# Electric cylinder family for machine builders

**Who and why**
- We supply machine builders, who fit our cylinders into presses, lifts and feeders.
- They want to drop hydraulics but keep the thrust. They want one family of electric linear actuators, in four versions.

**What each version must do (stroke 300 mm)**

| Version | Peak push and pull | Continuous thrust | Top speed, unloaded | Motor type |
|---|---|---|---|---|
| A | 72 kN | 25 kN | 20 mm/s | induction |
| B | 82 kN | 30 kN | 65 mm/s | servo |
| C | 16 kN | 5 kN | 800 mm/s | servo |
| D | 8 kN | 3 kN | 200 mm/s | induction |

- 100 % duty; 300 km of travel at continuous thrust.
- Holds its peak load with the power off.
- A and B can be moved by hand in a power cut.
- Carries 50 kg unguided on a horizontal rod, centred on its thread.

**Fits**
- Rod: male M27 x 2, 50 mm long, for ISO 8139 rod eyes.
- Front mounting: 90 mm bore, four M12 screws on a 77 mm square.
- Induction motor: IEC frame 90, B14; pilot 95, four M8 on a 115 mm circle, shaft 24 x 50.
- Servos: pilot 110, four holes on a 130 mm circle; shaft 19 x 40 (B) or 24 x 50 (C).
- Customers' own 5 mm wide cylinder switches, which need 3 mT.

**Limits**
- Cylinder body within 120 x 120 mm, drive excepted.
- A and B: 850 mm long at most when retracted, rod thread included.
- 55 kg at most, motor included.
- 400 V three-phase; IP54; -20 to +50 °C.
- The motor comes off on site without opening the rest of the drive.

**Business**
- 500 sets of the four versions a year: 2,000 actuators.
- Works cost: €2,200 per actuator on average, without motor.
- Processes and suppliers are open.

**Design reasoning**

## What the thrust and speed ask of the screw

Version C's 800 mm/s and version B's 82 kN pull the lead in opposite directions. With a 5 mm lead, C would need 9,600 rpm. With 20 mm, B would need twice the torque. I take 10 mm: 4,800 rpm for C, and 82 kN × 10 mm / (2π × 0.8) = 163 N·m for B.

Travel of 300 km is 30 million turns. At 30 kN that needs a dynamic rating of 30 × 30^(1/3) = 93 kN. A ball screw of that rating is about 50 mm in diameter, with a nut flange of about 110 mm. The M12 screws on the customer's 77 mm square stand in the way: their threads begin 48 mm from the axis. A 30 x 10 planetary roller screw carries 106 kN, and its nut, 84 mm over the flange, fits a bore of 85.5 mm. It costs more, so the savings must come from elsewhere.

## One cylinder, four drives

Four cylinders, each sized for its duty, would save metal on C and D but split 2,000 a year into four lots of 500. I build one linear unit for 82 kN and change only its thrust bearings and what is behind it. C and D carry more steel than they need, and the mass limit allows it.

C and D drive the screw directly. A 12 N·m servo gives 12 × 0.8 × 2π / 0.01 = 6.0 kN, and a 7.4 N·m induction motor 3.7 kN.

## Folding the heavy drives

A and B need a reduction near 10:1. In line, the rod thread, the linear unit and the induction motor alone measure 101 + 570 + 256 = 927 mm, over the limit before any gearbox. The motor therefore lies forward over the body.

A toothed belt could bridge the gap, but a 100 mm pulley on the screw would need a 10 mm one on the motor. Three spur stages, 19:37, 19:40 and 17:41, give 9.89:1 in a case 110 mm wide. Without a further wheel the motor axis would stand 137.25 mm above the screw, while the motor's cowl (86) and the body (52.5) need 138.5. A 33-tooth idler raises it to 178.5 mm.

B's 8 N·m servo then gives 8 × 9.89 × 0.9 × 0.8 × 2π / 0.01 = 35.8 kN, rated at 35.5, and 82 kN at 18.3 N·m. The last pinion sees 163 N·m / 41 mm = 4.0 kN, or about 330 MPa at the tooth root (Lewis, 20 mm wide). That calls for carburised 16MnCr5.

The cost aim decides against grinding the teeth. They stay as hobbed and carburised, with 0.16 mm of backlash a mesh. Through the ratios and the lead, all four meshes add only about 0.014 mm at the rod.

## Carrying 82 kN through the cylinder

- **Rod end:** 42CrMo4. The stud's relief, 24 mm across, sees 82,000 / 452 = 181 MPa. Both its corners have R1.5.
- **Push tube:** 55 mm chromed piston-rod tube in S355, bored to 34.5 mm so that it passes over the screw.
- **Nut carrier:** C45. Twelve M6 of class 12.9 hold the tube and twelve more the nut. Each ring clamps with about 12 × 11 = 132 kN.
- **Thrust bearings:** one 80 mm seat takes two kinds. A and B have paired taper rollers 31307: (75 / (0.72 × 35.5))^(10/3) = 36 million turns. C and D have angular contact balls 7307 B, as C's screw turns at up to 5,340 rpm and neither sees more than 16 kN.
- **Body joints:** four M12 sleeve screws at each end. At 75 N·m, oiled, they clamp with about 4 × 42 = 168 kN. Each has a second M12 thread in its head, so the customer's mount and the drive pull straight on the steel.

## Guiding the rod and stopping it from turning

With 50 kg on the extended rod's thread, the load hangs 411 mm ahead of the bush's middle, and the rear guide ring sits 115 mm behind it. With the rod's own weight the bush then carries about 2.4 kN, or 1 MPa on 55 x 40 mm.

The nut's torque has to go into the body. Two acetal sliders, each with two ribs, run in four grooves of the profile at about 5 MPa under peak torque. One slider alone would double that pressure.

## Air, grease and end stops

The moving tube displaces air: 2,370 mm² × 890 mm/s = 2.1 l/s in version C. A groove in the profile leads it past the carrier to an M12 breather in the bearing housing. A polyurethane wiper and an oil-filled ring clean and wet the rod. Rubber bumpers stand 2 mm beyond each end of the stroke, for homing speed only.

A plug in the profile's side opens the way to grease the nut. Beside it run two T-slots for the switches. The magnet ring sits in an aluminium holder, so that the steel carrier does not draw its field away.

## How the pieces are made

The profile is extruded 6063. In steel, the same section would add about 9 kg. Both end housings and C's inline housing are cut from one further extrusion in 6061, which has the same outline, so one die serves three parts.

The gear case and cover are wanted 1,000 times a year. Milling the case from solid would start from an 11 kg block (110 x 295 x 129 mm). Pressure die casting needs a dearer tool than this number repays. Gravity die casting in A356 sits between them, and only seats, faces, holes and the tight rooms round the wheels are machined.

Motor adapters are milled from 6061 blocks. A and D share one. Its threads face the drive, so D's inline housing is split into two plates: the rear one is screwed to the adapter first, then to the front one.

## Motors, brakes and cables

All four motors are bought with a spring-applied brake. B's peak load turns its motor back with under 10 N·m (82 kN × 10 mm / 2π × 0.75 / 9.89), against a 12 N·m brake. C sees 19.1 N·m against 24. A and D see under 10 against 16. Without the screw's friction, though, B sees 13.2 N·m and C 25.5, and both brakes would slip. For the quarter in hand that D has even then, B's brake must hold 16.5 N·m and C's 32, which may take longer and dearer motors. Jaw couplings join motor and drive. Cables end at the motors, and none runs in the cylinder.

## Assembly and service

The bearing housing goes on the profile first. Screw, nut, carrier and tube slide in from the front as one unit. Bearings, locknut and retainer follow from the rear, then the front housing and rod end. The gearbox is built, greased and closed by itself, slides onto the keyed screw end and is bolted from outside.

The long M8 screws that hold the motor adapter bear on the gear case and pass through the cover, so the motor comes off without opening the gears. The cover comes off without the motor, once the two upper M12 mounting screws are out. Behind a plug, the input shaft ends in a 12 mm hexagon for a hand crank: about 1 mm of stroke a turn, with the brake released.

The brakes need 24 V to open, so A and B need a battery box as well as a crank of 200 mm; neither is in the model yet. With the main switch locked off, the box is plugged onto the brake's two wires in place of the inverter. Its hand-held button springs back and lets the brake close the moment it is let go, or a hanging load would run down and spin the crank. The crank must be in hand before the button is pressed.

## Check against the brief

- **Peak thrust, B and C (82 and 16 kN):** met by calculation for B; a proof load is to be tested. B's servo can give 29 N·m, so its inverter must be limited to 18.3 N·m. C isn't shown: 16 kN takes all of its servo's 32 N·m at the screw's assumed efficiency of 0.8, which leaves nothing for the drag of bearings and seals. The screw's maker has to confirm a better efficiency, or C needs a stronger servo.
- **Peak thrust, A and D (72 and 8 kN):** to be tested. The induction motor must briefly give 16 N·m, 2.2 times its rating.
- **Continuous thrust:** 33, 35.5, 6 and 3.7 kN by calculation, against 25, 30, 5 and 3. Heat at 100 % duty is to be tested.
- **Speed:** 24, 76 and 236 mm/s against 20, 65 and 200, met for A, B and D. C's motor and screw allow 890 mm/s, but the small breather throttles the air there: to be tested, and a larger one fitted if it slows the rod.
- **300 km:** met by screw and thrust bearings (44 and 63 million turns at 30 kN, against 30). Unground gears, their bearings, sliders and seals are to be tested, and fatigue of the rod's thread has to be worked out.
- **Holding without power:** met by calculation for A and D, missed for B and C. These two lean on the screw's friction, which is not enough for a lift. B has the least in hand, just under 10 N·m against 12. Which servos can be had with brakes of 16.5 and 32 N·m, and how long, heavy and dear they are, has to be worked out with their makers.
- **Hand movement of A and B:** possible by calculation, but open until the crank and the battery box are designed. At 82 kN the handle takes 18.3 N·m / 0.2 m = 92 N. The full stroke is about 300 turns: at one a second, 5 minutes, or 0.08 Ah at the brake's 1 A, from a battery of 1.2 Ah. If the crank slips from the hand while the button is held, a hanging load still spins it, so the crank must get a load brake of its own.
- **50 kg unguided:** bush pressure is low; sag and wear are to be tested.
- **Rod, mounting and motor interfaces:** met in nominal size. The front boss is held to f7, 0.036 to 0.071 mm under 90, as the general tolerance of ±0.3 mm could leave it too large for the 90 mm bore. The adapters' 95 and 110 mm pilot bores still have that tolerance and need H7.
- **Switches:** about 6 mT estimated at the slots against 3; to be tested.
- **Body 120 mm:** met, 105 mm over the flats and 108.5 with the grease plug.
- **Length 850 mm:** met, 762 mm.
- **Mass 55 kg:** met by estimate. The heaviest, A, is about 45 kg, and the finished pieces may come out a tenth heavier.
- **400 V:** met.
- **IP54 and -20 to +50 °C:** to be tested.
- **Motor change on site:** met: four M8 screws free it in A, B and C, four M10 in D. The brake goes with it, so a hanging load must be propped first.
- **€2,200:** not costed; quotes for bought parts, castings and machining are needed first. The common linear unit, shared extrusion, gravity castings and unground teeth serve it.

One weak point stays open. The sleeve screws' heads press on the aluminium with about 270 MPa, close to its yield, and peak push and heat add to that. A lower tightening torque or closer-fitting screw holes must be worked out before release.

The bumpers will not stop a rod at working speed, and what it carries could be thrown or dropped. The instructions therefore call for one of the customer's switches ahead of each end, which makes the inverter slow the rod to homing speed in 0.2 s. With 0.02 s for switch and inverter to answer, that takes up to speed × 0.12 s: 3 mm in A, 9 in B, 107 in C and 28 in D. The switches sit 5, 15, 115 and 35 mm ahead.

C's motor has the most to do. With 6 kN hanging on the rod it needs about 14 N·m for the load and 11 for the turning parts, 25 of its 32 N·m, and its inverter needs a braking resistor. A heavier mass needs a longer ramp and switches further ahead. Towards that end the inverter keeps to homing speed until the rod has passed the same switch on its way back, or a rod that turned twice beyond the switch would meet the bumper at full speed. After switching on it keeps to homing speed both ways until a switch has been passed.

If the power fails or the stop button is pressed close to an end, only the brake slows the rod, which may still strike the bumper at speed. Its stopping distance has to be worked out with the brake's response time; where that is too long, the machine needs shock absorbers.

The model that follows still has B's brake of 12 N·m and C's of 24, and must not be released before stronger ones are settled.

design.py (build123d, millimetres) builds the pieces and their assembly, and ends with product, the parts list, where each made piece names the folder of its shop programs. Its other words: bodies: what moves as one, the first standing still; joins: how the copies of a body hold; joints: a tree, each at 0 in the pose drawn; stops: copies that meet at the end of a range; couples: gears, screws, belts and cables; cables: drawn only; order: each copy with the way it comes from, and how far; show: about six seconds of the product at work; stands: false if it is held, hung or bolted down; mounted: what a wall, door or bench holds; yearly: how many are made in a year; spec: the ratings, loads, sizes and flows of such a product; drives: what moves each axis; tools: tool points with their payload; tolerances: datums, sizes and fits that matter, by piece. Part 1 of 3:

FILE: design.py
"""Modular electric cylinder, 100 mm class, in its four builds.

1: parallel gearbox and induction motor    2: parallel gearbox and servo motor
3: inline housing and servo motor          4: inline housing and induction motor

Every piece has the screw's axis, or its own, as z, pointing to the rear, with y up.
A station (..._AT) is a distance behind the front face of the linear unit.
"""

import math

from build123d import *


# ---------------------------------------------------------------- where the builds lie
BUILDS = {1: (58, 561, 55, -14.3), 2: (0, 0, 55, 0), 3: (19, -374, 63, 7.2), 4: (65, -760, 87, 13.1)}  # front face x, y, z and heading
PARALLEL, INLINE = (1, 2), (3, 4)
STROKE = 300
EXTENDED = 100  # how far the push tubes stand out
OVERTRAVEL = 2  # from each end of the stroke to its bumper
LEAD = 10
FIT = 0.05  # play of a spigot in its bore
LEAD_IN = 0.5

# ---------------------------------------------------------------- section of the body
BODY = 105
BODY_FLAT = 42
BODY_SLOPE = 17  # degrees, from a flat down to the valley beside a lobe
LOBE_R = 13.5
TIE_SQUARE = 77
TIE_D, TIE_CORE, TIE_CLEAR = 12, 10.2, 13.5
TIES = [(sx * TIE_SQUARE / 2, sy * TIE_SQUARE / 2) for sx, sy in ((1, 1), (-1, 1), (-1, -1), (1, -1))]

# ---------------------------------------------------------------- profile
PROFILE_AT, PROFILE_L = 65, 430
PROFILE_BORE = 85.5
REGISTER_D, REGISTER_DEPTH, SPIGOT_L = 86, 6, 5
TRACK_W, TRACK_PITCH, TRACK_R = 8.4, 18, 47.2  # two grooves for each slider
BYPASS_W = 16  # a groove as deep, that lets the air past the carrier
SLOT_PITCH, SLOT_MOUTH, SLOT_LIP, SLOT_W, SLOT_DEPTH = 29, 5.3, 1.8, 6.5, 6.3  # standard T-slot: cylinder switches 5 wide drop in from above
PROFILE_TAP = 38
PORT_AT, PORT_D, PORT_PITCH = 406, 16, 1.5
GASKET_T, GASKET_D, GASKET_BORE = 1, 102, 88.5
GASKET_SEAT = (103, 0.8)  # it squeezes the gasket by a fifth, and the lobes around it carry the thrust

# ---------------------------------------------------------------- sleeve screw
SLEEVE_D, SLEEVE_L, SLEEVE_SHANK, SLEEVE_THREAD = 20, 44, 55, 40  # lengths
SLEEVE_SUNK, SLEEVE_SEAT = 0.5, 21
# The heads bear on aluminium: sleeve screws are oiled and tightened to 75 N m, the M12 screws that go into them at the rear to 35 N m.
SLEEVE_KEY, SLEEVE_SOCKET = 12.1, 8
SLEEVE_TAP, SLEEVE_DRILL = 31, 37

# ---------------------------------------------------------------- front housing and what it holds
FRONT_L = PROFILE_AT
BOSS_D, BOSS_L = 90, 10
ROD_D, ROD_BORE = 55, 34.5  # honed for the tip support, to the core of the rod end's thread
WIPER_D, WIPER_L, WIPER_GROOVE = 60.5, 7, (63, 5)  # ISO 6195 type A: bore of the lip, depth to the groove's back, groove
OILER_L = 12
LAND_D = 56.5
BUSH_AT, BUSH_D, BUSH_L = 15, 60, 40
BUMPER_T, BUMPER_SUNK = 10, 8
FRONT_BUMPER = (73, 61)  # outside, bore: it has room to bulge until the magnet holder's solid core lands on the housing
REAR_BUMPER = (62, 47)
FRONT_BUMPER_AT = PROFILE_AT + SPIGOT_L - BUMPER_SUNK

# ---------------------------------------------------------------- rod end, push tube, nut carrier
RETRACTED = 51  # from the front face to the rod end's shoulder
SHOULDER_AT = -RETRACTED - EXTENDED
STUD_D, STUD_PITCH, STUD_L, STUD_RELIEF = 27, 2, 50, (24, 7)  # M27 x 2, as for ISO 8139 rod eyes
STUD_RELIEF_R = 1.5  # in both corners of the relief, which carries the whole thrust
SPANNER, SPANNER_L, SPANNER_ROUND, SPANNER_CHAMFER = 46, 9, 52, 2.5
COLLAR_D, COLLAR_L, ROD_END_L = 58, 5, 20
JOINT_D, JOINT_PITCH, JOINT_L, JOINT_RELIEF, JOINT_DEPTH = 36, 1.5, 42, (33.7, 4), 46  # the rod end's thread
JOINT_PILOT, JOINT_PILOT_L = 38, 6  # it centres the rod end and takes its side load
TUBE_SUNK, TUBE_CIRCLE, CARRIER_SEAT = 5, 45, 19  # the tube is bolted into a register of the carrier
CARRIER_AT = FRONT_BUMPER_AT + BUMPER_T + OVERTRAVEL + STROKE - EXTENDED
TUBE_AT = SHOULDER_AT + ROD_END_L
TUBE_L = CARRIER_AT + TUBE_SUNK - TUBE_AT
CARRIER_D, CARRIER_L, CARRIER_BORE = 84, 90, ROD_BORE + 0.5  # the tip support passes through
CARRIER_SEAT_R = 2.5  # at the floor of the nut's bore, which the whole thrust passes
NOSE_D, NOSE_L, HOLDER_FROM, HOLDER_PRESS = 72, 18.5, 0.5, 0.09  # the carrier's nose takes the magnet's holder
GUIDE_T, GUIDE_ROOT, GUIDE_W, GUIDE_GROOVE = 1.55, 82, 9.7, 10
GUIDES = (NOSE_L - GUIDE_GROOVE, 71)  # the first lies on the holder
MAGNET_ROOT, MAGNET_W, MAGNET_FROM = 78, 5, 2
SLIDER_L, SLIDER_R, SLIDER_FLOOR, SLIDER_MID, SLIDER_PRESS = 48, 3.5, 35, 45, 0.08
SLIDER_BASE, SLIDER_H, RIB_W = 7, 11.8, 8
SLIDER_W = TRACK_PITCH + RIB_W
GREASE_D, GREASE_FROM = 5, SLIDER_MID
GREASE_RING, GREASE_FEED, GREASE_SLOT = (64, 4), 2, 3  # groove round the nut, metering hole to each slider, slot across its ribs
CARRIER_AIR_D, CARRIER_AIR_FROM = 6, 24  # vents the inside of the tube

# ---------------------------------------------------------------- roller screw 30 x 10
SCREW_D = 30
NUT_D, NUT_BODY, NUT_FLANGE, NUT_STUB = 62, 63, 14, 8
NUT_AT = CARRIER_AT + CARRIER_L
# Each ring of twelve M6, class 12.9, is tightened to 17 N m and clamps with 132 kN at least. The peak pull takes 82 kN of it,
# and the nut's 163 N m need 37 kN more; a dowel bears that torque by itself, at 160 MPa.
NUT_CIRCLE, NUT_BOLTS, NUT_TAP, NUT_DRILL = 73, 12, 14, 17
TIP_AT, TIP_D, THREAD_AT = 20, 20, 44
SUPPORT_L, SUPPORT_VENTS = 19.8, (3, 6, 36)  # air flutes: count, diameter, circle
CLIP_T, CLIP_GROOVE = 1.2, 1.3  # DIN 471
THRUST_JOURNAL, THRUST_COLLAR = 35, (44, 8)
LOCKNUT_D, LOCKNUT_L = 52, 12
SEAL_SHAFT, SEAL_D, SEAL_L = 28, 40, 7
DRIVE_D, DRIVE_PLAY, DRIVE_AT, DRIVE_END = 25, 0.02, 575, 615  # g6: the gearbox slides on
KEY_8, KEY_6 = (8, 7, 32, 4), (6, 6, 25, 3.5)  # DIN 6885: width, height, length, depth in the shaft
DRIVE_KEY_AT = 594.5

# ---------------------------------------------------------------- bearing housing
REAR_AT = 570
HOUSING_AT = PROFILE_AT + PROFILE_L
REAR_BUMPER_AT = PROFILE_AT + PROFILE_L - SPIGOT_L + BUMPER_SUNK - BUMPER_T
PILOT_D, PILOT_DEPTH, PILOT_GAP = 90, 6, 0.3  # carries the gearbox or the inline housing
PILOT_L = PILOT_DEPTH - PILOT_GAP  # its end keeps the gearbox's output bearing in its seat
# One seat takes either pair of thrust bearings, greased for life. Behind a gearbox, taper rollers last 36 million turns at 35.5 kN
# (the screw 27 million). Inline, where the screw turns at up to 5,340 rpm under 16 kN at most, balls take their place.
THRUST_AT, THRUST_D, THRUST_T, THRUST_CONE, THRUST_CUP = 507, 80, 22.75, 21, 15  # 31307
BALL_7307, THRUST_SHIM_BORE = (THRUST_JOURNAL, THRUST_D, THRUST_CONE), 63
THRUST_SHOULDER, HOUSING_THROAT = 65, THRUST_COLLAR[0] + 1  # the narrow gap round the collar keeps the grease in
RETAINER_AT = THRUST_AT + 2 * THRUST_T
RETAINER_D, RETAINER_PITCH, RETAINER_L, RETAINER_NOSE = 82, 1.5, 22, 4.5
RETAINER_ROOM, RETAINER_WALL, RETAINER_THROAT = (56, 12), 2.5, 36
RETAINER_PINS = (4, 6, 62, 6)  # spanner holes: count, diameter, circle, depth
SEAL_AT = RETAINER_AT + RETAINER_ROOM[1] + RETAINER_WALL
VENT_AT, VENT_Y, VENT_D, VENT_PITCH, VENT_L = 511, -19, 12, 1, 5
VENT_TAP, VENT_DRILL = 7, 10
AIR_D, AIR_X, AIR_SLANT, AIR_DEPTH = 8, -35.5, 30, 17  # air way from the profile to the vent: where it passes the joint face, degrees, depth from there
AIR_SPOT = (13, 2.5)  # spot face that its drill starts on, open to the spigot's rim: diameter, how far outward

# ---------------------------------------------------------------- gears
# The second wheel is small enough for the four mounting screws to pass outside the gear room; an idler spans the rest of the way to the motor.
STAGES = [(1.25, 19, 37), (1.5, 19, 40), (2, 17, 41)]  # module, pinion, wheel
IDLER = (STAGES[0][0], 33)  # module, teeth; between the first pinion and its wheel
BACKLASH = 0.08  # off each tooth: room for what carburising moves, as the flanks stay unground
SECOND_Y = STAGES[2][0] * sum(STAGES[2][1:]) / 2
FIRST_Y = SECOND_Y + STAGES[1][0] * sum(STAGES[1][1:]) / 2
IDLER_Y = FIRST_Y + IDLER[0] * (IDLER[1] + STAGES[0][2]) / 2
MOTOR_Y = IDLER_Y + IDLER[0] * (IDLER[1] + STAGES[0][1]) / 2
SHAFTS = [(0, FIRST_Y), (0, SECOND_Y), (0, IDLER_Y)]  # those in needle bearings
NEEDLE_BEARING_BORE, NEEDLE_BEARING_OD, NEEDLE_BEARING_L = 16, 22, 12  # HK1612
NEEDLE_BEARING_NEEDLE, NEEDLE_BEARING_N, NEEDLE_BEARING_WALL = 2, 22, 1.0
JOURNAL_D, JOURNAL_L, NEEDLE_D, NEEDLE_SEAT = NEEDLE_BEARING_BORE, 13.5, NEEDLE_BEARING_OD - 0.04, 13  # the seat is R7, as a drawn cup needs in aluminium
WASHER_D, WASHER_T, END_FLOAT = 26, 1.5, 0.6  # three lengths of +-0.05 and two washers leave 0.4 to 0.85
FRONT_BOSS_AT, REAR_BOSS_AT = 589, 633
GEARS_AT = FRONT_BOSS_AT + WASHER_T + END_FLOAT / 2
GEARS_L = REAR_BOSS_AT - FRONT_BOSS_AT - 2 * WASHER_T - END_FLOAT
WHEEL_SEAT, WHEEL_PRESS = 24, 0.05
FIRST_WHEEL_W, SECOND_WHEEL_W, FIRST_PINION_W = 16, 17, 18.5
IDLER_D, IDLER_TEETH = 22, (5.5, 22.5)  # its body; from its front shoulder
BALL_6904, BALL_6002, BALL_61814 = (20, 37, 9), (15, 32, 9), (70, 90, 10)
OUTPUT_AT, OUTPUT_TEETH, OUTPUT_L = REAR_AT + PILOT_DEPTH, (14, 35), 48
OUTPUT_SEAT, OUTPUT_SHOULDER, OUTPUT_BOSS = BALL_61814[0] + 0.018, 74, 44  # its hub carries the 61814, m5
HUB_CAP, CAP_PRESS = (35, 7), 0.25  # shuts the hub's bore off from the gear room; its rubber skin is that much larger
INPUT_SEATS = (BALL_6904[0] + 0.012, BALL_6002[0] + 0.012)  # m5
INPUT_AT, INPUT_D, INPUT_BEARINGS = 533, 19, (574, 626)
INPUT_SEAL, INPUT_SEAL_AT = (20, 35, 7), 564.5
INPUT_PINION = (595.5, 614.5)
INPUT_COLLAR, INPUT_NECK = (23, 1.5), 20  # the hob runs out over the neck
WAVE_WASHER = (31.6, 26.4, 0.4, 1.6)  # outside, bore, sheet, working height (3 when free): it takes up the input shaft's play
CRANK_AF, CRANK_AT, CRANK_END = 12, 636, 645  # hexagon for the manual override

# ---------------------------------------------------------------- gear case and cover
CASE_AT, SNOUT_AT, SPLIT_AT, CASE_END = 573, 531, 641, 660
CASE_HALF, CASE_BOTTOM, CASE_R = 55, -55, 10  # at the front wall, where the case is largest and its die parts
SNOUT_TOP, WALL_TOP, SPLIT_TOP = (230, 236), (234, 240), (228, 236)  # eaves and crown of the arched top: at the snout's face, the front wall and the split
DRAFT, WAIST_DRAFT, COVER_FALL = 1, 3, 8  # degrees: outside, the sides below the swell, the cover's top
CORE_DRAFT, CAST_R = 3, 1.5
SNOUT_BOTTOM, SNOUT_R = 130, 3
BELLY_R, BELLY_SAG, BELLY_SLOPE = 90, 14, 10  # the round under the snout; degrees
WALL_SWELL, SPLIT_SWELL = (163, 167), (122, 178)  # foot and ridge of the swell on each side: at the front wall and at the split
CHEEK_TOP, TONGUE_HALF, TONGUE_BOTTOM, TONGUE_PLAY = 51, 48, 5, 1  # tongue
CASE_FLOOR = 584
ROOM = [(18, 16, 10), (28, 52, 10), (41, 62, 10), (41, 102, 10), (30, 112, 10), (30, 222, 14)]  # half of the gear room at its floor: x, y, corner
WHEEL_ROOM = (65, 612)  # milled for the second wheel: diameter, floor; it leaves 3.9 of sealing face beside the upper screws' holes
OUTPUT_ROOM, OUTPUT_RELIEF = (87, 614), (60, 634)  # diameter, end
SHAFT_BOSS, INPUT_BOSS = 32, (50, 40)
COUPLING_BORE, COUPLING_END, ADAPTER_SPIGOT_L = 70, 564, 4
UPPER_TIE_AT, LOWER_TIE_AT, TIE_SEAT = 647, 643, 20  # under the heads; the upper screws pass through cover and case
ADAPTER_BOLTS = [(sx * 43, sy * 22) for sx in (1, -1) for sy in (1, -1)]
ADAPTER_BOLT_AT = 637  # they bear on the case, so that cover and motor each come off alone
COVER_BOLTS, COVER_BOLT_AT = [(sx * 38, y) for y in (15, 120, 216) for sx in (1, -1)], 646
DOWELS, DOWEL_D, DOWEL_L, DOWEL_PLAY = [(42, 139), (-42, MOTOR_Y)], 6, 16, 0.03
COVER_BACK = [(0, 660, 0), (60, 660, 0), (127, 653, 2), (132, 659, 4), (185, 660, 30), (240, 646, 0)]  # height, station, radius
COVER_EDGE = 2  # radius round its back
COVER_RELIEF = (58, 30, 214, 2)  # width, from, to, depth
CRANK_PLUG = (20, 1.5, 9, 25, 4)  # thread, pitch, length, collar, its thickness
CRANK_PLUG_AT = 657

# ---------------------------------------------------------------- coupling, size 24
HUB_D, HUB_L, HUB_GAP, JAW_L, JAW_ANGLE, SPIDER_L, SPIDER_BORE = 55, 30, 18, 16, 28, 14, 31
HUB_SCREW = 10  # from the jaw face
KEY_HOLE_AT, KEY_PLUG_TOP = INPUT_AT + HUB_SCREW, 236.5  # hole over the input hub's set screw, plugged flush

# ---------------------------------------------------------------- inline housings and motor adapters
INLINE_END = 631
INLINE_TIE_AT, INLINE_BOLTS = 613, [(44, 0), (0, 44), (-44, 0), (0, -44)]
PLATE, PLATE_R, PLATE_SEAM, PLATE_BOLTS = 128, 10, 596, 108
PLATE_TIE_AT, PLATE_SPIGOT, PLATE_HEAD = 583, 78, (17, 10.5)  # spigot and depths
PLATE_ADAPTER_AT = 615
ADAPTER_L, ADAPTER_R, ADAPTER_BORE, ADAPTER_RECESS = 50, 10, 62, 4  # bore and recess
INDUCTION_ADAPTER, SERVO_ADAPTER, INLINE_ADAPTER = 110, 116, 126
ADAPTER_GRIP = 16  # under the heads of the sunk screws
M6 = dict(d=6, core=5, clear=6.6, seat=11)
M8 = dict(d=8, core=6.8, clear=9, seat=15, tap=17, drill=21)
M10 = dict(d=10, core=8.5, clear=11, tap=22, drill=27)
PARALLEL_MOTOR_AT, INLINE_MOTOR_AT = SNOUT_AT - ADAPTER_L, INLINE_END + ADAPTER_L

# ---------------------------------------------------------------- motors
IEC_FLANGE, IEC_CIRCLE, IEC_PILOT, IEC_SHAFT = 140, 115, 95, (24, 50)  # IEC 60072, frame 90, B14
IEC_CORE, IEC_FINS, IEC_FIN_SPAN = 140, 168, (-42, -172)
IEC_FEET = (-85, -130)  # bosses for bolt-on feet
COWL_D, COWL_GRILLE, COWL_SPAN = 172, 128, (-171, -254)
BOX_W, BOX_SPAN, BOX_NECK, BOX_FLOOR, BOX_TOP = 94, (-42, -178), (-50, -131), 94, 130
SERVO_CIRCLE, SERVO_PILOT, SERVO_FLANGE_T = 130, 110, 10  # IEC 60072, FF130
LONG_SERVO = dict(side=116, length=266, pocket=86, shaft=(19, 40), cap=(68, 298))
SQUARE_SERVO = dict(side=126, length=305, pocket=69, shaft=(24, 50))

LOW = (Align.CENTER, Align.CENTER, Align.MIN)
CUT = Mode.SUBTRACT


# ================================================================ sketches and features
def on_diagonals(circle):
    """Four holes at 45 degrees on a bolt circle."""
    a = circle / 2 / math.sqrt(2)
    return [(a, a), (-a, a), (-a, -a), (a, -a)]


def on_circle(circle, count):
    """Evenly spaced holes, with +x midway between two."""
    return [(circle / 2 * math.cos(a), circle / 2 * math.sin(a)) for a in (math.tau * (k + 0.5) / count for k in range(count))]


def on_square(side):
    return on_diagonals(side * math.sqrt(2))


def chamfered(corners):
    """Corners (diameter, z) or (diameter, z, chamfer) of a turned outline, as points (radius, z)."""
    points = [Vector(c[0] / 2, c[1]) for c in corners]
    out = []
    for k, (corner, p) in enumerate(zip(corners, points)):
        if len(corner) == 2:
            out.append(p)
        else:
            out += [p + (q - p).normalized() * corner[2] for q in (points[k - 1], points[(k + 1) % len(points)])]
    return [(p.X, p.Y) for p in out]


def half_section(corners):
    with BuildSketch(Plane.XZ) as section:
        with BuildLine():
            Polyline(chamfered(corners), close=True)
        make_face()
    return section.sketch


def rounded_outline(corners, plane=Plane.XY):
    """A polygon of corners (x, y, radius)."""
    with BuildSketch(plane) as outline:
        with BuildLine():
            Polyline([c[:2] for c in corners], close=True)
        make_face()
        for x, y, radius in corners:
            if radius:
                fillet(outline.vertices().sort_by_distance((x, y, 0))[0], radius)
    return outline.sketch


def rod(d, z0, z1, at=((0, 0),), mode=Mode.ADD):
    """Cylinders along z."""
    with Locations(*[(x, y, min(z0, z1)) for x, y in at]):
        Cylinder(d / 2, abs(z1 - z0), align=LOW, mode=mode)


def bore(d, z0, z1, at=((0, 0),)):
    rod(d, z0, z1, at, CUT)


def block(x0, x1, y0, y1, z0, z1, mode=Mode.ADD):
    with Locations(((x0 + x1) / 2, (y0 + y1) / 2, (z0 + z1) / 2)):
        Box(abs(x1 - x0), abs(y1 - y0), abs(z1 - z0), mode=mode)


def drill_point(d):
    """Height of a 140 degree drill's point."""
    return d / 2 * math.tan(math.radians(20))


def blind_hole(mouths, way, core, depth, thread=0, tapped=0):
    """Drilled holes from mouths (x, y, z) along way, tapped if a thread is given."""
    with Locations(*[Plane(mouth, z_dir=way) for mouth in mouths]):
        Cylinder(core / 2, depth, align=LOW, mode=CUT)
        if thread:
            Cylinder(thread / 2, tapped, align=LOW, mode=CUT)
        with Locations((0, 0, depth)):
            Cone(core / 2, 0, drill_point(core), align=LOW, mode=CUT)


def tapped(size, at, z, way):
    blind_hole([(x, y, z) for x, y in at], (0, 0, way), size["core"], size["drill"], size["d"], size["tap"])


def mouth(d, z, way, at=((0, 0),)):
    """Lead-in chamfer of a bore that runs from z along way."""
    with Locations(*[Plane((x, y, z), z_dir=(0, 0, way)) for x, y in at]):
        Cone(d / 2 + LEAD_IN, d / 2, LEAD_IN, align=LOW, mode=CUT)


def key_outline(key, shaft, z, side=(1, 0, 0)):
    """A DIN 6885 A key's outline on the floor of its keyway."""
    with BuildSketch(Plane(Vector(side) * (shaft / 2 - key[3]) + (0, 0, z), x_dir=(0, 0, 1), z_dir=side)) as outline:
        SlotOverall(key[2], key[0])
    return outline.sketch


def hub_keyway(key, shaft):
    """From the axis to the floor of the keyway in a hub."""
    return shaft / 2 - key[3] + key[1] + 0.3


def body_section(z=0):
    """The outline that profile and housings share: four flats and four lobes."""
    run = 12
    side = [(BODY / 2 - run * math.tan(math.radians(BODY_SLOPE)), -BODY_FLAT / 2 - run), (BODY / 2, -BODY_FLAT / 2)]
    side += [(x, -y) for x, y in reversed(side)]
    with BuildSketch(Plane.XY.offset(z)) as section:
        Polygon(*[Vector(p).rotate(Axis.Z, 90 * k) for k in range(4) for p in side], align=None)
        with Locations(*TIES):
            Circle(LOBE_R)
        fillet([v for v in section.vertices() if BODY_FLAT / 2 + 1 < min(abs(v.X), abs(v.Y)) < TIE_SQUARE / 2 - 5], 1)
    return section.sketch


def profile_section():
    with BuildSketch() as section:
        add(body_section())
        with BuildSketch(mode=CUT):
            Circle(PROFILE_BORE / 2)
            with GridLocations(TRACK_PITCH, 0, 2, 1):
                RectangleRounded(TRACK_W, 2 * TRACK_R, 0.5)
            RectangleRounded(TRACK_R, BYPASS_W, 1, align=(Align.MIN, Align.CENTER))
        with Locations(*TIES):
            Circle(TIE_CORE / 2, mode=CUT)
        for y in (SLOT_PITCH / 2, -SLOT_PITCH / 2):
            with Locations((-BODY / 2, y)):
                Rectangle(2 * SLOT_DEPTH - 1, SLOT_MOUTH, mode=CUT)
            with Locations((-BODY / 2 + (SLOT_LIP + SLOT_DEPTH) / 2, y)):
                RectangleRounded(SLOT_DEPTH - SLOT_LIP, SLOT_W, 0.4, mode=CUT)
    return section.sketch


def gear_outline(module, teeth, z=0):
    """20 degree involute teeth, the first one on +x; their tips run out of the blank."""
    pitch = module * teeth / 2
    base, tip, root = pitch * math.cos(math.radians(20)), pitch + module + 0.1, pitch - 1.25 * module
    involute = lambda r: math.tan(a := math.acos(min(base / r, 1))) - a
    half = lambda r: (math.pi * module / 2 - BACKLASH) / (2 * pitch) + involute(pitch) - involute(r)
    foot = root + 0.3 * module
    flank = [(r, half(r)) for r in (foot, max(base, foot + 0.2 * module), pitch - 0.3 * module, pitch + 0.3 * module, tip)]
    toe = (root, half(foot) + 0.3 * module / root)
    heel = (root + 0.09 * module, half(foot) + 0.09 * module / root)
    edges = []
    for k in range(teeth):
        spot = lambda p, side: Vector(p[0], 0, z).rotate(Axis.Z, 360 * k / teeth + side * math.degrees(p[1]))
        edges += [Edge.make_three_point_arc(spot(toe, -1), spot(heel, -1), spot(flank[0], -1)), Edge.make_spline([spot(p, -1) for p in flank]),
                  Edge.make_three_point_arc(spot(flank[-1], -1), spot((tip, 0), 1), spot(flank[-1], 1)),
                  Edge.make_spline([spot(p, 1) for p in reversed(flank)]), Edge.make_three_point_arc(spot(flank[0], 1), spot(heel, 1), spot(toe, 1)),
                  Edge.make_three_point_arc(spot(toe, 1), spot((root, math.pi / teeth), 1), spot((root, math.tau / teeth - toe[1]), 1))]
    return Wire(edges)


def tip_d(module, teeth):
    return module * (teeth + 2)


# ================================================================ linear unit
def make_profile():
    with BuildPart() as profile:
        extrude(profile_section(), PROFILE_L)
        for z, way in ((0, 1), (PROFILE_L, -1)):
            bore(REGISTER_D, z, z + way * REGISTER_DEPTH)
            bore(GASKET_SEAT[0], z, z + way * GASKET_SEAT[1])
            mouth(REGISTER_D, z + way * GASKET_SEAT[1], way)
            bore(TIE_D, z, z + way * PROFILE_TAP, TIES)
        with Locations(Plane((-BODY / 2, 0, PORT_AT - PROFILE_AT), z_dir=(1, 0, 0))):
            Cylinder(PORT_D / 2, BODY / 4, align=LOW, mode=CUT)  # grease port
    return profile.part


def make_gasket():
    with BuildPart() as gasket:
        rod(GASKET_D, 0, GASKET_T)
        bore(GASKET_BORE, 0, GASKET_T)
        bore(TIE_CLEAR, 0, GASKET_T, TIES)
    return gasket.part


FRONT_END = PROFILE_AT + SPIGOT_L
OILER_AT = WIPER_L - BOSS_L
GROOVE_AT = OILER_AT - WIPER_GROOVE[1]
FRONT_INSIDE = [(WIPER_D, -BOSS_L, LEAD_IN), (WIPER_D, GROOVE_AT), (WIPER_GROOVE[0], GROOVE_AT), (WIPER_GROOVE[0], OILER_AT), (WIPER_D, OILER_AT),
                (WIPER_D, OILER_AT + OILER_L), (LAND_D, OILER_AT + OILER_L), (LAND_D, BUSH_AT), (BUSH_D, BUSH_AT),
                (BUSH_D, FRONT_BUMPER_AT, 1), (FRONT_BUMPER[0], FRONT_BUMPER_AT), (FRONT_BUMPER[0], FRONT_END, LEAD_IN)]
FRONT_ROUND = [(BOSS_D, -BOSS_L, 1.5), (BOSS_D, 0), (BODY - 8, 0), (BODY - 8, FRONT_L), (REGISTER_D - FIT, FRONT_L), (REGISTER_D - FIT, FRONT_END, LEAD_IN)]


def make_front_housing():
    with BuildPart() as housing:
        extrude(body_section(), FRONT_L)
        bore(BOSS_D - 10, 0, FRONT_L)
        revolve(half_section(FRONT_ROUND + FRONT_INSIDE[::-1]), Axis.Z)
        bore(TIE_CLEAR, 0, FRONT_L, TIES)
        bore(SLEEVE_SEAT, -BOSS_L, SLEEVE_SUNK + SLEEVE_L, TIES)
    return housing.part


HOUSING_L = REAR_AT - HOUSING_AT
_h = lambda station: station - HOUSING_AT
HOUSING_FROM, HOUSING_TO = -SPIGOT_L, HOUSING_L + PILOT_L
HOUSING_UNDERCUT = (RETAINER_D + 0.4, _h(RETAINER_AT) - 0.5, _h(RETAINER_AT) + 3.5)
HOUSING_INSIDE = [(REAR_BUMPER[0], HOUSING_FROM, LEAD_IN), (REAR_BUMPER[0], HOUSING_FROM + BUMPER_SUNK), (HOUSING_THROAT, HOUSING_FROM + BUMPER_SUNK),
                  (HOUSING_THROAT, _h(THRUST_AT) - 1), (THRUST_SHOULDER, _h(THRUST_AT) - 1), (THRUST_SHOULDER, _h(THRUST_AT)), (THRUST_D, _h(THRUST_AT)),
                  (THRUST_D, HOUSING_UNDERCUT[1], LEAD_IN), HOUSING_UNDERCUT[:2], HOUSING_UNDERCUT[::2], (RETAINER_D, HOUSING_UNDERCUT[2]), (RETAINER_D, HOUSING_TO)]
HOUSING_ROUND = [(REGISTER_D - FIT, HOUSING_FROM, LEAD_IN), (REGISTER_D - FIT, 0), (BODY - 8, 0), (BODY - 8, HOUSING_L), (PILOT_D - FIT, HOUSING_L), (PILOT_D - FIT, HOUSING_TO, LEAD_IN)]


def make_bearing_housing():
    with BuildPart() as housing:
        extrude(body_section(), HOUSING_L)
        bore(PILOT_D, 0, HOUSING_L)
        revolve(half_section(HOUSING_ROUND + HOUSING_INSIDE[::-1]), Axis.Z)
        bore(TIE_CLEAR, 0, HOUSING_L, TIES)
        bore(SLEEVE_SEAT, HOUSING_L - SLEEVE_SUNK - SLEEVE_L, HOUSING_TO, TIES)
        vent = [(-BODY / 2, VENT_Y, _h(VENT_AT))]
        blind_hole(vent, (1, 0, 0), VENT_D - VENT_PITCH, VENT_DRILL, VENT_D, VENT_TAP)
        with Locations(Location((AIR_X, VENT_Y, 0), (0, -AIR_SLANT, 0))):
            Cylinder(AIR_D / 2, 2 * AIR_DEPTH, mode=CUT)
            with Locations((-AIR_SPOT[1], 0, 0)):
                Cylinder(AIR_SPOT[0] / 2, AIR_DEPTH, align=(Align.CENTER, Align.CENTER, Align.MAX), mode=CUT)
    return housing.part


RETAINER_OUTSIDE = [(THRUST_D - 0.3, 0, LEAD_IN), (THRUST_D - 0.3, RETAINER_NOSE), (RETAINER_D, RETAINER_NOSE + 1), (RETAINER_D, RETAINER_L, 1)]
RETAINER_INSIDE = [(THRUST_SHOULDER, 0), (THRUST_SHOULDER, 1), (RETAINER_ROOM[0], 1), RETAINER_ROOM, (RETAINER_THROAT, RETAINER_ROOM[1]),
                   (RETAINER_THROAT, SEAL_AT - RETAINER_AT), (SEAL_D, SEAL_AT - RETAINER_AT), (SEAL_D, RETAINER_L, LEAD_IN)]
RETAINER_HOLES = on_diagonals(RETAINER_PINS[2])


def make_bearing_retainer():
    """It clamps the thrust bearings' outer rings against the housing's shoulder, with thread lock."""
    with BuildPart() as retainer:
        revolve(half_section(RETAINER_OUTSIDE + RETAINER_INSIDE[::-1]), Axis.Z)
        blind_hole([(x, y, RETAINER_L) for x, y in RETAINER_HOLES], (0, 0, -1), RETAINER_PINS[1], RETAINER_PINS[3])
    return retainer.part


SLEEVE_OUTSIDE = [(TIE_D, -SLEEVE_SHANK, 1.2), (TIE_D, 0), (SLEEVE_D, 0, 0.3), (SLEEVE_D, SLEEVE_L, 0.8)]


def make_sleeve_screw():
    """An M12 screw whose long head has an M12 thread behind the socket, for what is bolted to the cylinder."""
    with BuildPart() as screw:
        revolve(half_section([(0, -SLEEVE_SHANK), *SLEEVE_OUTSIDE, (0, SLEEVE_L)]), Axis.Z)
        blind_hole([(0, 0, SLEEVE_L)], (0, 0, -1), TIE_CORE, SLEEVE_DRILL, TIE_D, SLEEVE_TAP)
        with BuildSketch(Plane.XY.offset(SLEEVE_L)):
            RegularPolygon(SLEEVE_KEY / 2, 6, major_radius=False)
        extrude(amount=-SLEEVE_SOCKET, mode=CUT)
    return screw.part


TUBE_D = ROD_D - 0.04  # f7
TUBE_HOLES, NUT_HOLES = on_circle(TUBE_CIRCLE, NUT_BOLTS), on_circle(NUT_CIRCLE, NUT_BOLTS)
M6_BLIND = dict(M6, tap=NUT_TAP, drill=NUT_DRILL)


TUBE_INSIDE = [(JOINT_PILOT, 0, LEAD_IN), (JOINT_PILOT, JOINT_PILOT_L + 1), (JOINT_D, JOINT_PILOT_L + 1), (JOINT_D, JOINT_DEPTH), (ROD_BORE, JOINT_DEPTH), (ROD_BORE, TUBE_L, LEAD_IN)]


def make_push_tube():
    """Cut from piston-rod tube, which comes ground to f7 and hard chromed."""
    with BuildPart() as tube:
        revolve(half_section([(TUBE_D, 0, LEAD_IN), (TUBE_D, TUBE_L, LEAD_IN), *TUBE_INSIDE[::-1]]), Axis.Z)
        tapped(M6_BLIND, TUBE_HOLES, TUBE_L, -1)
    return tube.part


PILOT_END = ROD_END_L + JOINT_PILOT_L
JOINT_FROM = PILOT_END + JOINT_RELIEF[1]
ROD_END_FRONT = [(STUD_D, -STUD_L, 1.5), (STUD_D, 0), (SPANNER_ROUND, 0, SPANNER_CHAMFER), (SPANNER_ROUND, SPANNER_L), (COLLAR_D, SPANNER_L, 0.8)]
ROD_END_REAR = [(COLLAR_D, SPANNER_L + COLLAR_L), (ROD_D, SPANNER_L + COLLAR_L + 1.5), (ROD_D, ROD_END_L, 0.3), (JOINT_PILOT - FIT, ROD_END_L), (JOINT_PILOT - FIT, PILOT_END, LEAD_IN),
                (JOINT_RELIEF[0], PILOT_END), (JOINT_RELIEF[0], JOINT_FROM), (JOINT_D, JOINT_FROM), (JOINT_D, ROD_END_L + JOINT_L, 1.2)]


def make_rod_end():
    """It is tightened against the tube's end, with thread lock."""
    with BuildPart() as end:
        revolve(half_section([(0, -STUD_L), *ROD_END_FRONT, *ROD_END_REAR, (0, ROD_END_L + JOINT_L)]), Axis.Z)
        with BuildSketch(Plane.XZ):
            with Locations((STUD_RELIEF[0] / 2, 0)):
                RectangleRounded(COLLAR_D / 2, STUD_RELIEF[1], STUD_RELIEF_R, align=(Align.MIN, Align.MAX))
        revolve(axis=Axis.Z, mode=CUT)  # the stud's relief
        with BuildSketch():
            Circle(COLLAR_D / 2)
            RegularPolygon(SPANNER / 2, 6, major_radius=False, mode=CUT)
        extrude(amount=SPANNER_L, mode=CUT)  # spanner flats
    return end.part


def groove(d, root, start, width):
    """The corners of a groove in a turned outline."""
    return [(d, start), (root, start), (root, start + width), (d, start + width)]


CARRIER_OUTSIDE = [(NOSE_D + HOLDER_PRESS, 0, LEAD_IN), (NOSE_D + HOLDER_PRESS, NOSE_L), (CARRIER_D, NOSE_L),
                   *groove(CARRIER_D, GUIDE_ROOT, GUIDES[1], GUIDE_GROOVE), (CARRIER_D, CARRIER_L, LEAD_IN)]
GREASE_RING_FROM = GREASE_FROM - GREASE_RING[1] / 2
CARRIER_INSIDE = [(ROD_D, 0, LEAD_IN), (ROD_D, TUBE_SUNK), (CARRIER_BORE, TUBE_SUNK), (CARRIER_BORE, CARRIER_SEAT, LEAD_IN), (NUT_D, CARRIER_SEAT),
                  *groove(NUT_D, GREASE_RING[0], GREASE_RING_FROM, GREASE_RING[1]), (NUT_D, CARRIER_L, LEAD_IN)]
SLIDER_POCKET = (SLIDER_W - SLIDER_PRESS, SLIDER_L - SLIDER_PRESS, SLIDER_R - SLIDER_PRESS / 2)
NUT_DOWEL = (NUT_CIRCLE / 2, 0)


def make_nut_carrier():
    with BuildPart() as carrier:
        revolve(half_section(CARRIER_OUTSIDE + CARRIER_INSIDE[::-1]), Axis.Z)
        fillet(carrier.edges().filter_by(GeomType.CIRCLE).sort_by_distance((NUT_D / 2, 0, CARRIER_SEAT))[0], CARRIER_SEAT_R)
        tapped(M6_BLIND, NUT_HOLES, CARRIER_L, -1)
        blind_hole([(*NUT_DOWEL, CARRIER_L)], (0, 0, -1), DOWEL_D, DOWEL_L / 2 + 0.5)
        bore(M6["clear"], TUBE_SUNK, CARRIER_SEAT, TUBE_HOLES)
        for side in (1, -1):
            floor = Plane((0, side * SLIDER_FLOOR, SLIDER_MID), x_dir=(1, 0, 0), z_dir=(0, side, 0))
            with BuildSketch(floor):
                RectangleRounded(*SLIDER_POCKET)
            extrude(amount=SLIDER_H, mode=CUT)
            with Locations(floor):
                Cylinder(GREASE_FEED / 2, SLIDER_H, mode=CUT)
        for side, d, z in ((-1, GREASE_D, GREASE_FROM), (1, CARRIER_AIR_D, CARRIER_AIR_FROM)):
            with Locations(Plane((side * CARRIER_D / 2, 0, z), z_dir=(-side, 0, 0))):
                Cylinder(d / 2, CARRIER_D / 4, align=LOW, mode=CUT)
    return carrier.part


# The holder has the carrier's z.
HOLDER_OUTSIDE = [(CARRIER_D, HOLDER_FROM), *groove(CARRIER_D, MAGNET_ROOT, MAGNET_FROM, MAGNET_W), (CARRIER_D, GUIDES[0]), (GUIDE_ROOT, GUIDES[0]), (GUIDE_ROOT, NOSE_L)]
HOLDER_INSIDE = [(NOSE_D, HOLDER_FROM), (NOSE_D, NOSE_L, LEAD_IN)]


def make_magnet_holder():
    """Aluminium keeps the steel away from the magnet's poles: 6 mT reach the slots, where a switch needs 3."""
    with BuildPart() as holder:
        revolve(half_section(HOLDER_OUTSIDE + HOLDER_INSIDE[::-1]), Axis.Z)
    return holder.part


def make_slider():
    """The greased ribs of the two sliders bear on 750 mm2: 2.2 MPa at the rated torque, 5 at the peak."""
    with BuildPart() as slider:
        with BuildSketch():
            RectangleRounded(SLIDER_W, SLIDER_L, SLIDER_R)
        extrude(amount=SLIDER_BASE)
        with BuildSketch(Plane.XY.offset(SLIDER_BASE)):
            with GridLocations(TRACK_PITCH, 0, 2, 1):
                RectangleRounded(RIB_W, SLIDER_L, SLIDER_R)
        extrude(amount=SLIDER_H - SLIDER_BASE)
        chamfer(slider.edges().group_by(Axis.Z)[-1] + slider.edges().group_by(Axis.Z)[0], LEAD_IN)
        block(-SLIDER_W, SLIDER_W, -GREASE_SLOT / 2, GREASE_SLOT / 2, SLIDER_BASE, SLIDER_H, CUT)
        bore(GREASE_SLOT, 0, SLIDER_BASE)
    return slider.part


SUPPORT_OUTSIDE = [(ROD_BORE - 0.5, 0, 1), (ROD_BORE - 0.5, SUPPORT_L, 1)]
SUPPORT_INSIDE = [(TIP_D + 0.1, 0, LEAD_IN), (TIP_D + 0.1, SUPPORT_L, LEAD_IN)]
SUPPORT_HOLES = on_circle(SUPPORT_VENTS[2], SUPPORT_VENTS[0])


def make_tip_support():
    with BuildPart() as support:
        revolve(half_section(SUPPORT_OUTSIDE + SUPPORT_INSIDE[::-1]), Axis.Z)
        bore(SUPPORT_VENTS[1], 0, SUPPORT_L, SUPPORT_HOLES)
    return support.part


OILER_OUTSIDE = [(WIPER_D - 0.8, 0, LEAD_IN), (WIPER_D - 0.8, OILER_L - 0.2, LEAD_IN)]  # loose in its seat, so that it rides on the tube
OILER_INSIDE = [(ROD_D + 0.3, 0, LEAD_IN), (ROD_D + 0.3, OILER_L - 0.2, LEAD_IN)]


def make_lubricating_ring():
    with BuildPart() as ring:
        revolve(half_section(OILER_OUTSIDE + OILER_INSIDE[::-1]), Axis.Z)
    return ring.part


def plain_ring(outside, inside, length):
    with BuildPart() as ring:
        rod(outside, 0, length)
        bore(inside, 0, length)
    return ring.part


def make_front_bumper():
    return plain_ring(*FRONT_BUMPER, BUMPER_T)


def make_rear_bumper():
    return plain_ring(*REAR_BUMPER, BUMPER_T)


# ================================================================ gearbox; case and cover have z = 0 at the linear unit's rear face
_c = lambda station: station - REAR_AT
SPLIT = _c(SPLIT_AT)


def lean(length, angle=DRAFT):
    return abs(length) * math.tan(math.radians(angle))


WAIST_HALF, HEAD_HALF = (CASE_HALF - lean(SPLIT_AT - CASE_AT, angle) for angle in (WAIST_DRAFT, DRAFT))  # at the split
HEEL_BOTTOM = CASE_BOTTOM + lean(SPLIT_AT - CASE_AT)


def arched_outline(z, corners, head, top, swell=None):
    """An outline of case or cover at z. Its right side rises from corners (x, y, radius), swells out to the half width head, and ends in the arched top."""
    waist, (eaves, crown) = corners[-1][0], top
    edges = [Edge.make_line((-corners[0][0], corners[0][1], z), (*corners[0][:2], z)), Edge.make_three_point_arc((head, eaves, z), (0, crown, z), (-head, eaves, z))]
    for side in (1, -1):
        way = [(side * x, y, z) for x, y, *_ in (*corners, *zip((waist, head), swell or ()), (head, eaves))]
        edges += [Edge.make_line(a, b) if a[0] == b[0] or a[1] == b[1] else Edge.make_tangent_arc(a, (0, 1, 0), b) for a, b in zip(way, way[1:])]
    outline = Face(Wire(edges))
    for x, y, radius in (*corners, (head, eaves, CASE_R)):
        outline = outline.fillet_2d(radius, [outline.vertices().sort_by_distance((side * x, y, z))[0] for side in (1, -1)])
    return outline


def snout_section(z, top):
    i = lean(z - _c(CASE_AT))
    return arched_outline(z, [(CASE_HALF - i, SNOUT_BOTTOM + i, SNOUT_R)], CASE_HALF - i, top)


def heel_section(z, stock=0):
    """The lower part that runs on behind the split, with a cheek on each side of the cover's tongue."""
    i = lean(z - SPLIT)
    half, inner = WAIST_HALF - i, TONGUE_HALF - stock + (i if stock else 0)
    floor = TONGUE_BOTTOM + stock - (i if stock else 0)
    right = [(half, HEEL_BOTTOM + i, CASE_R), (half, CHEEK_TOP - i, 0), (inner, CHEEK_TOP - i, 0), (inner, floor, CASE_R)]
    return rounded_outline(right + [(-x, y, r) for x, y, r in reversed(right)], Plane.XY.offset(z))


def cone(d, z0, z1, y=0, spread=CORE_DRAFT, mode=Mode.ADD):
    """A drafted round from z0, where it has the diameter d, to z1; a negative spread narrows it."""
    with Locations(Plane((0, y, z0), z_dir=(0, 0, z1 - z0))):
        Cone(d / 2, d / 2 + math.copysign(lean(z1 - z0, abs(spread)), spread), abs(z1 - z0), align=LOW, mode=mode)


def case_skin(stock=0):
    """The outside of the gear case, with stock on the heel and the pad. It narrows both ways from the front wall."""
    wall, snout = _c(CASE_AT), _c(SNOUT_AT)
    with BuildPart() as skin:
        loft([arched_outline(wall, [(CASE_HALF, CASE_BOTTOM, CASE_R)], CASE_HALF, WALL_TOP, WALL_SWELL),
              arched_outline(SPLIT, [(WAIST_HALF, HEEL_BOTTOM, CASE_R)], HEAD_HALF, SPLIT_TOP, SPLIT_SWELL)], ruled=True)
        loft([heel_section(SPLIT, stock), heel_section(_c(CASE_END) + stock, stock)], ruled=True)
        loft([snout_section(wall, WALL_TOP), snout_section(snout, SNOUT_TOP)], ruled=True)
        with BuildPart():
            cone(2 * BELLY_R, wall, snout, SNOUT_BOTTOM - BELLY_SAG + BELLY_R, -BELLY_SLOPE)
            block(-CASE_HALF, CASE_HALF, 0, SNOUT_BOTTOM + 2, wall, snout, Mode.INTERSECT)
        pad = BODY - 1 + 2 * lean(wall)
        with BuildSketch(Plane.XY.offset(wall)):
            RectangleRounded(pad, pad, LOBE_R)
        extrude(amount=-wall - stock, taper=DRAFT)  # pad for the linear unit
    return skin.part


def gear_room(stock=0):
    """What the die's core leaves free from the rear, around four bearing bosses."""
    floor, face = _c(CASE_FLOOR), _c(FRONT_BOSS_AT) + stock
    with BuildPart() as room:
        extrude(rounded_outline(ROOM + [(-x, y, r) for x, y, r in reversed(ROOM)], Plane.XY.offset(floor)), SPLIT + stock - floor, taper=-1.5)
        fillet(room.edges().group_by(Axis.Z)[0], CAST_R)
        for y, d in [(y, SHAFT_BOSS) for _, y in SHAFTS] + [(MOTOR_Y, INPUT_BOSS[0])]:
            boss = [(0, floor - 1, 0), (d / 2 + 2, floor - 1, 0), (d / 2 + 2, floor, 0), (d / 2, floor, CAST_R), (d / 2 - lean(face - floor, CORE_DRAFT), face, 0), (0, face, 0)]
            revolve(Pos(0, y) * rounded_outline(boss, Plane.XZ), Axis((0, y, 0), (0, 0, 1)), mode=CUT)
    return room.part


ADAPTER_HOLES = [(x, MOTOR_Y + y) for x, y in ADAPTER_BOLTS]
COVER_TAP, COVER_DRILL = 14, 18
BEARING_SHOULDERS = (32, 27)  # bores behind the 6904 and the 6002
OUTPUT_SEAT_END, INPUT_SEAL_END = OUTPUT_AT + BALL_61814[2], INPUT_SEAL_AT + INPUT_SEAL[2]


def make_gear_case():
    boss, motor = _c(FRONT_BOSS_AT), [(0, MOTOR_Y)]
    with BuildPart() as case:
        add(case_skin())
        add(gear_room(), mode=CUT)
        bore(WHEEL_ROOM[0], _c(WHEEL_ROOM[1]), SPLIT, [(0, SECOND_Y)])
        bore(PILOT_D, 0, _c(OUTPUT_SEAT_END))  # takes the output wheel's bearing, and before it the linear unit's pilot
        bore(OUTPUT_ROOM[0], 0, _c(OUTPUT_ROOM[1]))
        cone(OUTPUT_RELIEF[0], _c(OUTPUT_ROOM[1]), _c(OUTPUT_RELIEF[1]), 0, -CORE_DRAFT, CUT)
        mouth(PILOT_D, 0, 1)
        bore(COUPLING_BORE, _c(SNOUT_AT), _c(COUPLING_END), motor)
        mouth(COUPLING_BORE, _c(SNOUT_AT), 1, motor)
        bore(INPUT_SEAL[1], _c(COUPLING_END), _c(INPUT_SEAL_END), motor)
        mouth(INPUT_SEAL[1], _c(COUPLING_END), 1, motor)
        bore(BEARING_SHOULDERS[0], _c(INPUT_SEAL_END), boss, motor)
        bore(BALL_6904[1], _c(INPUT_BEARINGS[0]), boss, motor)
        mouth(BALL_6904[1], boss, -1, motor)
        bore(NEEDLE_D, boss - NEEDLE_SEAT, boss, SHAFTS)
        mouth(NEEDLE_D, boss, -1, SHAFTS)
        bore(TIE_CLEAR, 0, SPLIT + 5, TIES)
        bore(TIE_SEAT, _c(LOWER_TIE_AT), _c(CASE_END), TIES[2:])
        bore(M8["clear"], _c(SNOUT_AT), SPLIT, ADAPTER_HOLES)
        bore(M8["seat"], _c(ADAPTER_BOLT_AT), SPLIT, ADAPTER_HOLES)
        blind_hole([(x, y, SPLIT) for x, y in COVER_BOLTS], (0, 0, -1), M6["core"], COVER_DRILL, M6["d"], COVER_TAP)
        blind_hole([(x, y, SPLIT) for x, y in DOWELS], (0, 0, -1), DOWEL_D, DOWEL_L / 2 + 2)
        with Locations(Plane((0, MOTOR_Y, _c(KEY_HOLE_AT)), z_dir=(0, 1, 0))):
            Cylinder(M8["d"] / 2, WALL_TOP[1] - MOTOR_Y, align=LOW, mode=CUT)  # for the key of the hub's set screw
    return case.part


def cover_section(z):
    i, fall = lean(z - SPLIT), lean(z - SPLIT, COVER_FALL)
    tongue, shoulder = TONGUE_HALF - TONGUE_PLAY - i, CHEEK_TOP + 0.5 + i
    corners = [(tongue, TONGUE_BOTTOM + TONGUE_PLAY + i, CASE_R), (tongue, shoulder, 1), (WAIST_HALF - i, shoulder, COVER_EDGE + 0.5)]
    return arched_outline(z, corners, HEAD_HALF - i, [y - fall for y in SPLIT_TOP], SPLIT_SWELL)


COVER_END = max(station for _, station, _ in COVER_BACK)


def cover_skin():
    """The cover behind the split."""
    back = [(COVER_BACK[0][0], SPLIT_AT - 1, 0), (COVER_BACK[-1][0], SPLIT_AT - 1, 0), *reversed(COVER_BACK)]
    with BuildPart() as skin:
        loft([cover_section(SPLIT), cover_section(_c(COVER_END) + 1)], ruled=True)
        extrude(rounded_outline([(y, _c(station), r) for y, station, r in back], Plane.YZ), 2 * CASE_HALF, both=True, mode=Mode.INTERSECT)
        edges = [edge for face in skin.faces() if face.normal_at().Z > 0.5 for edge in face.edges()]
        fillet([edge for edge in edges if edges.count(edge) == 1], COVER_EDGE)  # the rim of the back
    return skin.part


COVER_BALL_END = INPUT_BEARINGS[1] + BALL_6002[2] + WAVE_WASHER[3]

def cover_relief(stock=0):
    """The shallow hollow inside the cover, from which its bosses rise."""
    width, start, end, depth = COVER_RELIEF
    with BuildPart() as relief:
        with BuildSketch(Plane.XY.offset(SPLIT + depth)):
            with Locations((0, (start + end) / 2)):
                SlotOverall(end - start, width, rotation=90)
        extrude(amount=-depth - stock, taper=-CORE_DRAFT)
        add(cover_bosses(stock), mode=CUT)
        fillet(relief.edges().group_by(Axis.Z)[-1], CAST_R)
    return relief.part


def cover_bosses(stock=0):
    floor = SPLIT + COVER_RELIEF[3]
    with BuildPart() as bosses:
        for y in (SECOND_Y, FIRST_Y):
            cone(SHAFT_BOSS, floor, _c(REAR_BOSS_AT) - stock, y, -CORE_DRAFT)
        with BuildSketch(Plane.XY.offset(floor)):
            SlotCenterPoint((0, (IDLER_Y + MOTOR_Y) / 2), (0, IDLER_Y), INPUT_BOSS[1])
        extrude(amount=_c(INPUT_BEARINGS[1]) - stock - floor, taper=CORE_DRAFT)  # idler and input shaft share one
    return bosses.part


def make_gear_cover():
    """The gears run in grease. The flange sealant in this joint, and in those of case, inline housings and adapters, is not drawn"""
    boss, motor, back = _c(REAR_BOSS_AT), [(0, MOTOR_Y)], _c(CASE_END) + 5
    with BuildPart() as cover:
        add(cover_skin())
        add(cover_bosses())
        add(cover_relief(), mode=CUT)
        bore(WASHER_D + 1, _c(INPUT_BEARINGS[1]), boss, [(0, IDLER_Y)])
        bore(NEEDLE_D, boss, boss + NEEDLE_SEAT, SHAFTS)
        mouth(NEEDLE_D, boss, 1, SHAFTS)
        bore(BALL_6002[1], _c(INPUT_BEARINGS[1]), _c(COVER_BALL_END), motor)
        mouth(BALL_6002[1], _c(INPUT_BEARINGS[1]), 1, motor)
        bore(BEARING_SHOULDERS[1], _c(COVER_BALL_END), _c(COVER_BALL_END) + 2, motor)
        bore(CRANK_PLUG[0], _c(COVER_BALL_END), back, motor)
        bore(CRANK_PLUG[3] + 1, _c(CRANK_PLUG_AT), back, motor)
        bore(M8["seat"], SPLIT, back, ADAPTER_HOLES)  # the heads of the adapter's screws pass through
        bore(TIE_CLEAR, SPLIT, back, TIES[:2])
        with BuildSketch(Plane.XY.offset(_c(UPPER_TIE_AT))):
            for x, y in TIES[:2]:
                SlotCenterPoint((math.copysign(TONGUE_HALF, x), y), (x, y), TIE_SEAT)
        extrude(amount=back - _c(UPPER_TIE_AT), mode=CUT)  # seats of the upper screws, open toward the case's cheeks
        bore(M6["clear"], SPLIT, back, COVER_BOLTS)
        bore(M6["seat"], _c(COVER_BOLT_AT), back, COVER_BOLTS)
        bore(DOWEL_D + DOWEL_PLAY, SPLIT, back, DOWELS)
    return cover.part


# Shafts and wheels: z = 0 at the front shoulder or face.
_i = lambda station: station - INPUT_AT
INPUT_SHOULDER = _i(INPUT_BEARINGS[0]) + BALL_6904[2]
INPUT_LAND, INPUT_LAND_END = INPUT_SEAL[0] - FIT, _i(INPUT_BEARINGS[0]) - 1  # the seal's track is a little smaller, so that the bearing passes over it
INPUT_OUTSIDE = [(INPUT_D, 0, LEAD_IN), (INPUT_D, HUB_L), (INPUT_LAND, HUB_L + 1), (INPUT_LAND, INPUT_LAND_END), (INPUT_SEATS[0], INPUT_LAND_END + 1), (INPUT_SEATS[0], INPUT_SHOULDER),
                 (INPUT_COLLAR[0], INPUT_SHOULDER, 0.3), (INPUT_COLLAR[0], INPUT_SHOULDER + INPUT_COLLAR[1]), (INPUT_NECK, INPUT_SHOULDER + INPUT_COLLAR[1]), (INPUT_NECK, _i(INPUT_PINION[0])),
                 (tip_d(*STAGES[0][:2]), _i(INPUT_PINION[0]), LEAD_IN), (tip_d(*STAGES[0][:2]), _i(INPUT_PINION[1]), LEAD_IN),
                 (INPUT_NECK, _i(INPUT_PINION[1])), (INPUT_NECK, _i(INPUT_BEARINGS[1]), 0.3), (INPUT_SEATS[1], _i(INPUT_BEARINGS[1])),
                 (INPUT_SEATS[1], _i(CRANK_AT), 0.3), (CRANK_AF + 1.6, _i(CRANK_AT)), (CRANK_AF + 1.6, _i(CRANK_END), 0.8)]
CRANK_L = CRANK_END - CRANK_AT


def cut_teeth(module, teeth, z0, z1):
    """Takes the gaps between the teeth out of a turned blank."""
    gaps = Face(Wire.make_circle(tip_d(module, teeth) / 2 + 1, Plane.XY.offset(z0)), [gear_outline(module, teeth, z0)])
    extrude(gaps, z1 - z0, dir=(0, 0, 1), mode=CUT)


def make_input_shaft():
    with BuildPart() as shaft:
        revolve(half_section([(0, 0), *INPUT_OUTSIDE, (0, _i(CRANK_END))]), Axis.Z)
        cut_teeth(*STAGES[0][:2], *map(_i, INPUT_PINION))
        extrude(key_outline(KEY_6, INPUT_D, HUB_L / 2), KEY_6[1], mode=CUT)
        with BuildSketch(Plane.XY.offset(_i(CRANK_END))):
            Circle(CRANK_AF)
            RegularPolygon(CRANK_AF / 2, 6, major_radius=False, mode=CUT)
        extrude(amount=-CRANK_L, mode=CUT)
    return shaft.part


def shaft_outside(*middle):
    """An intermediate shaft: these corners between two journals."""
    return [(JOURNAL_D, -JOURNAL_L, 0.8), (JOURNAL_D, 0), (middle[0][0], 0, LEAD_IN), *middle, (middle[-1][0], GEARS_L, LEAD_IN), (JOURNAL_D, GEARS_L), (JOURNAL_D, GEARS_L + JOURNAL_L, 0.8)]


FIRST_STEP, SECOND_STEP = GEARS_L - FIRST_PINION_W, GEARS_L - SECOND_WHEEL_W - 0.3
FIRST_OUTSIDE = shaft_outside((WHEEL_SEAT + WHEEL_PRESS, FIRST_STEP), (tip_d(*STAGES[1][:2]), FIRST_STEP, LEAD_IN))
SECOND_OUTSIDE = shaft_outside((tip_d(*STAGES[2][:2]), SECOND_STEP, LEAD_IN), (WHEEL_SEAT + WHEEL_PRESS, SECOND_STEP))
IDLER_OUTSIDE = shaft_outside((IDLER_D, IDLER_TEETH[0]), *[(tip_d(*IDLER), z, LEAD_IN) for z in IDLER_TEETH], (IDLER_D, IDLER_TEETH[1]))
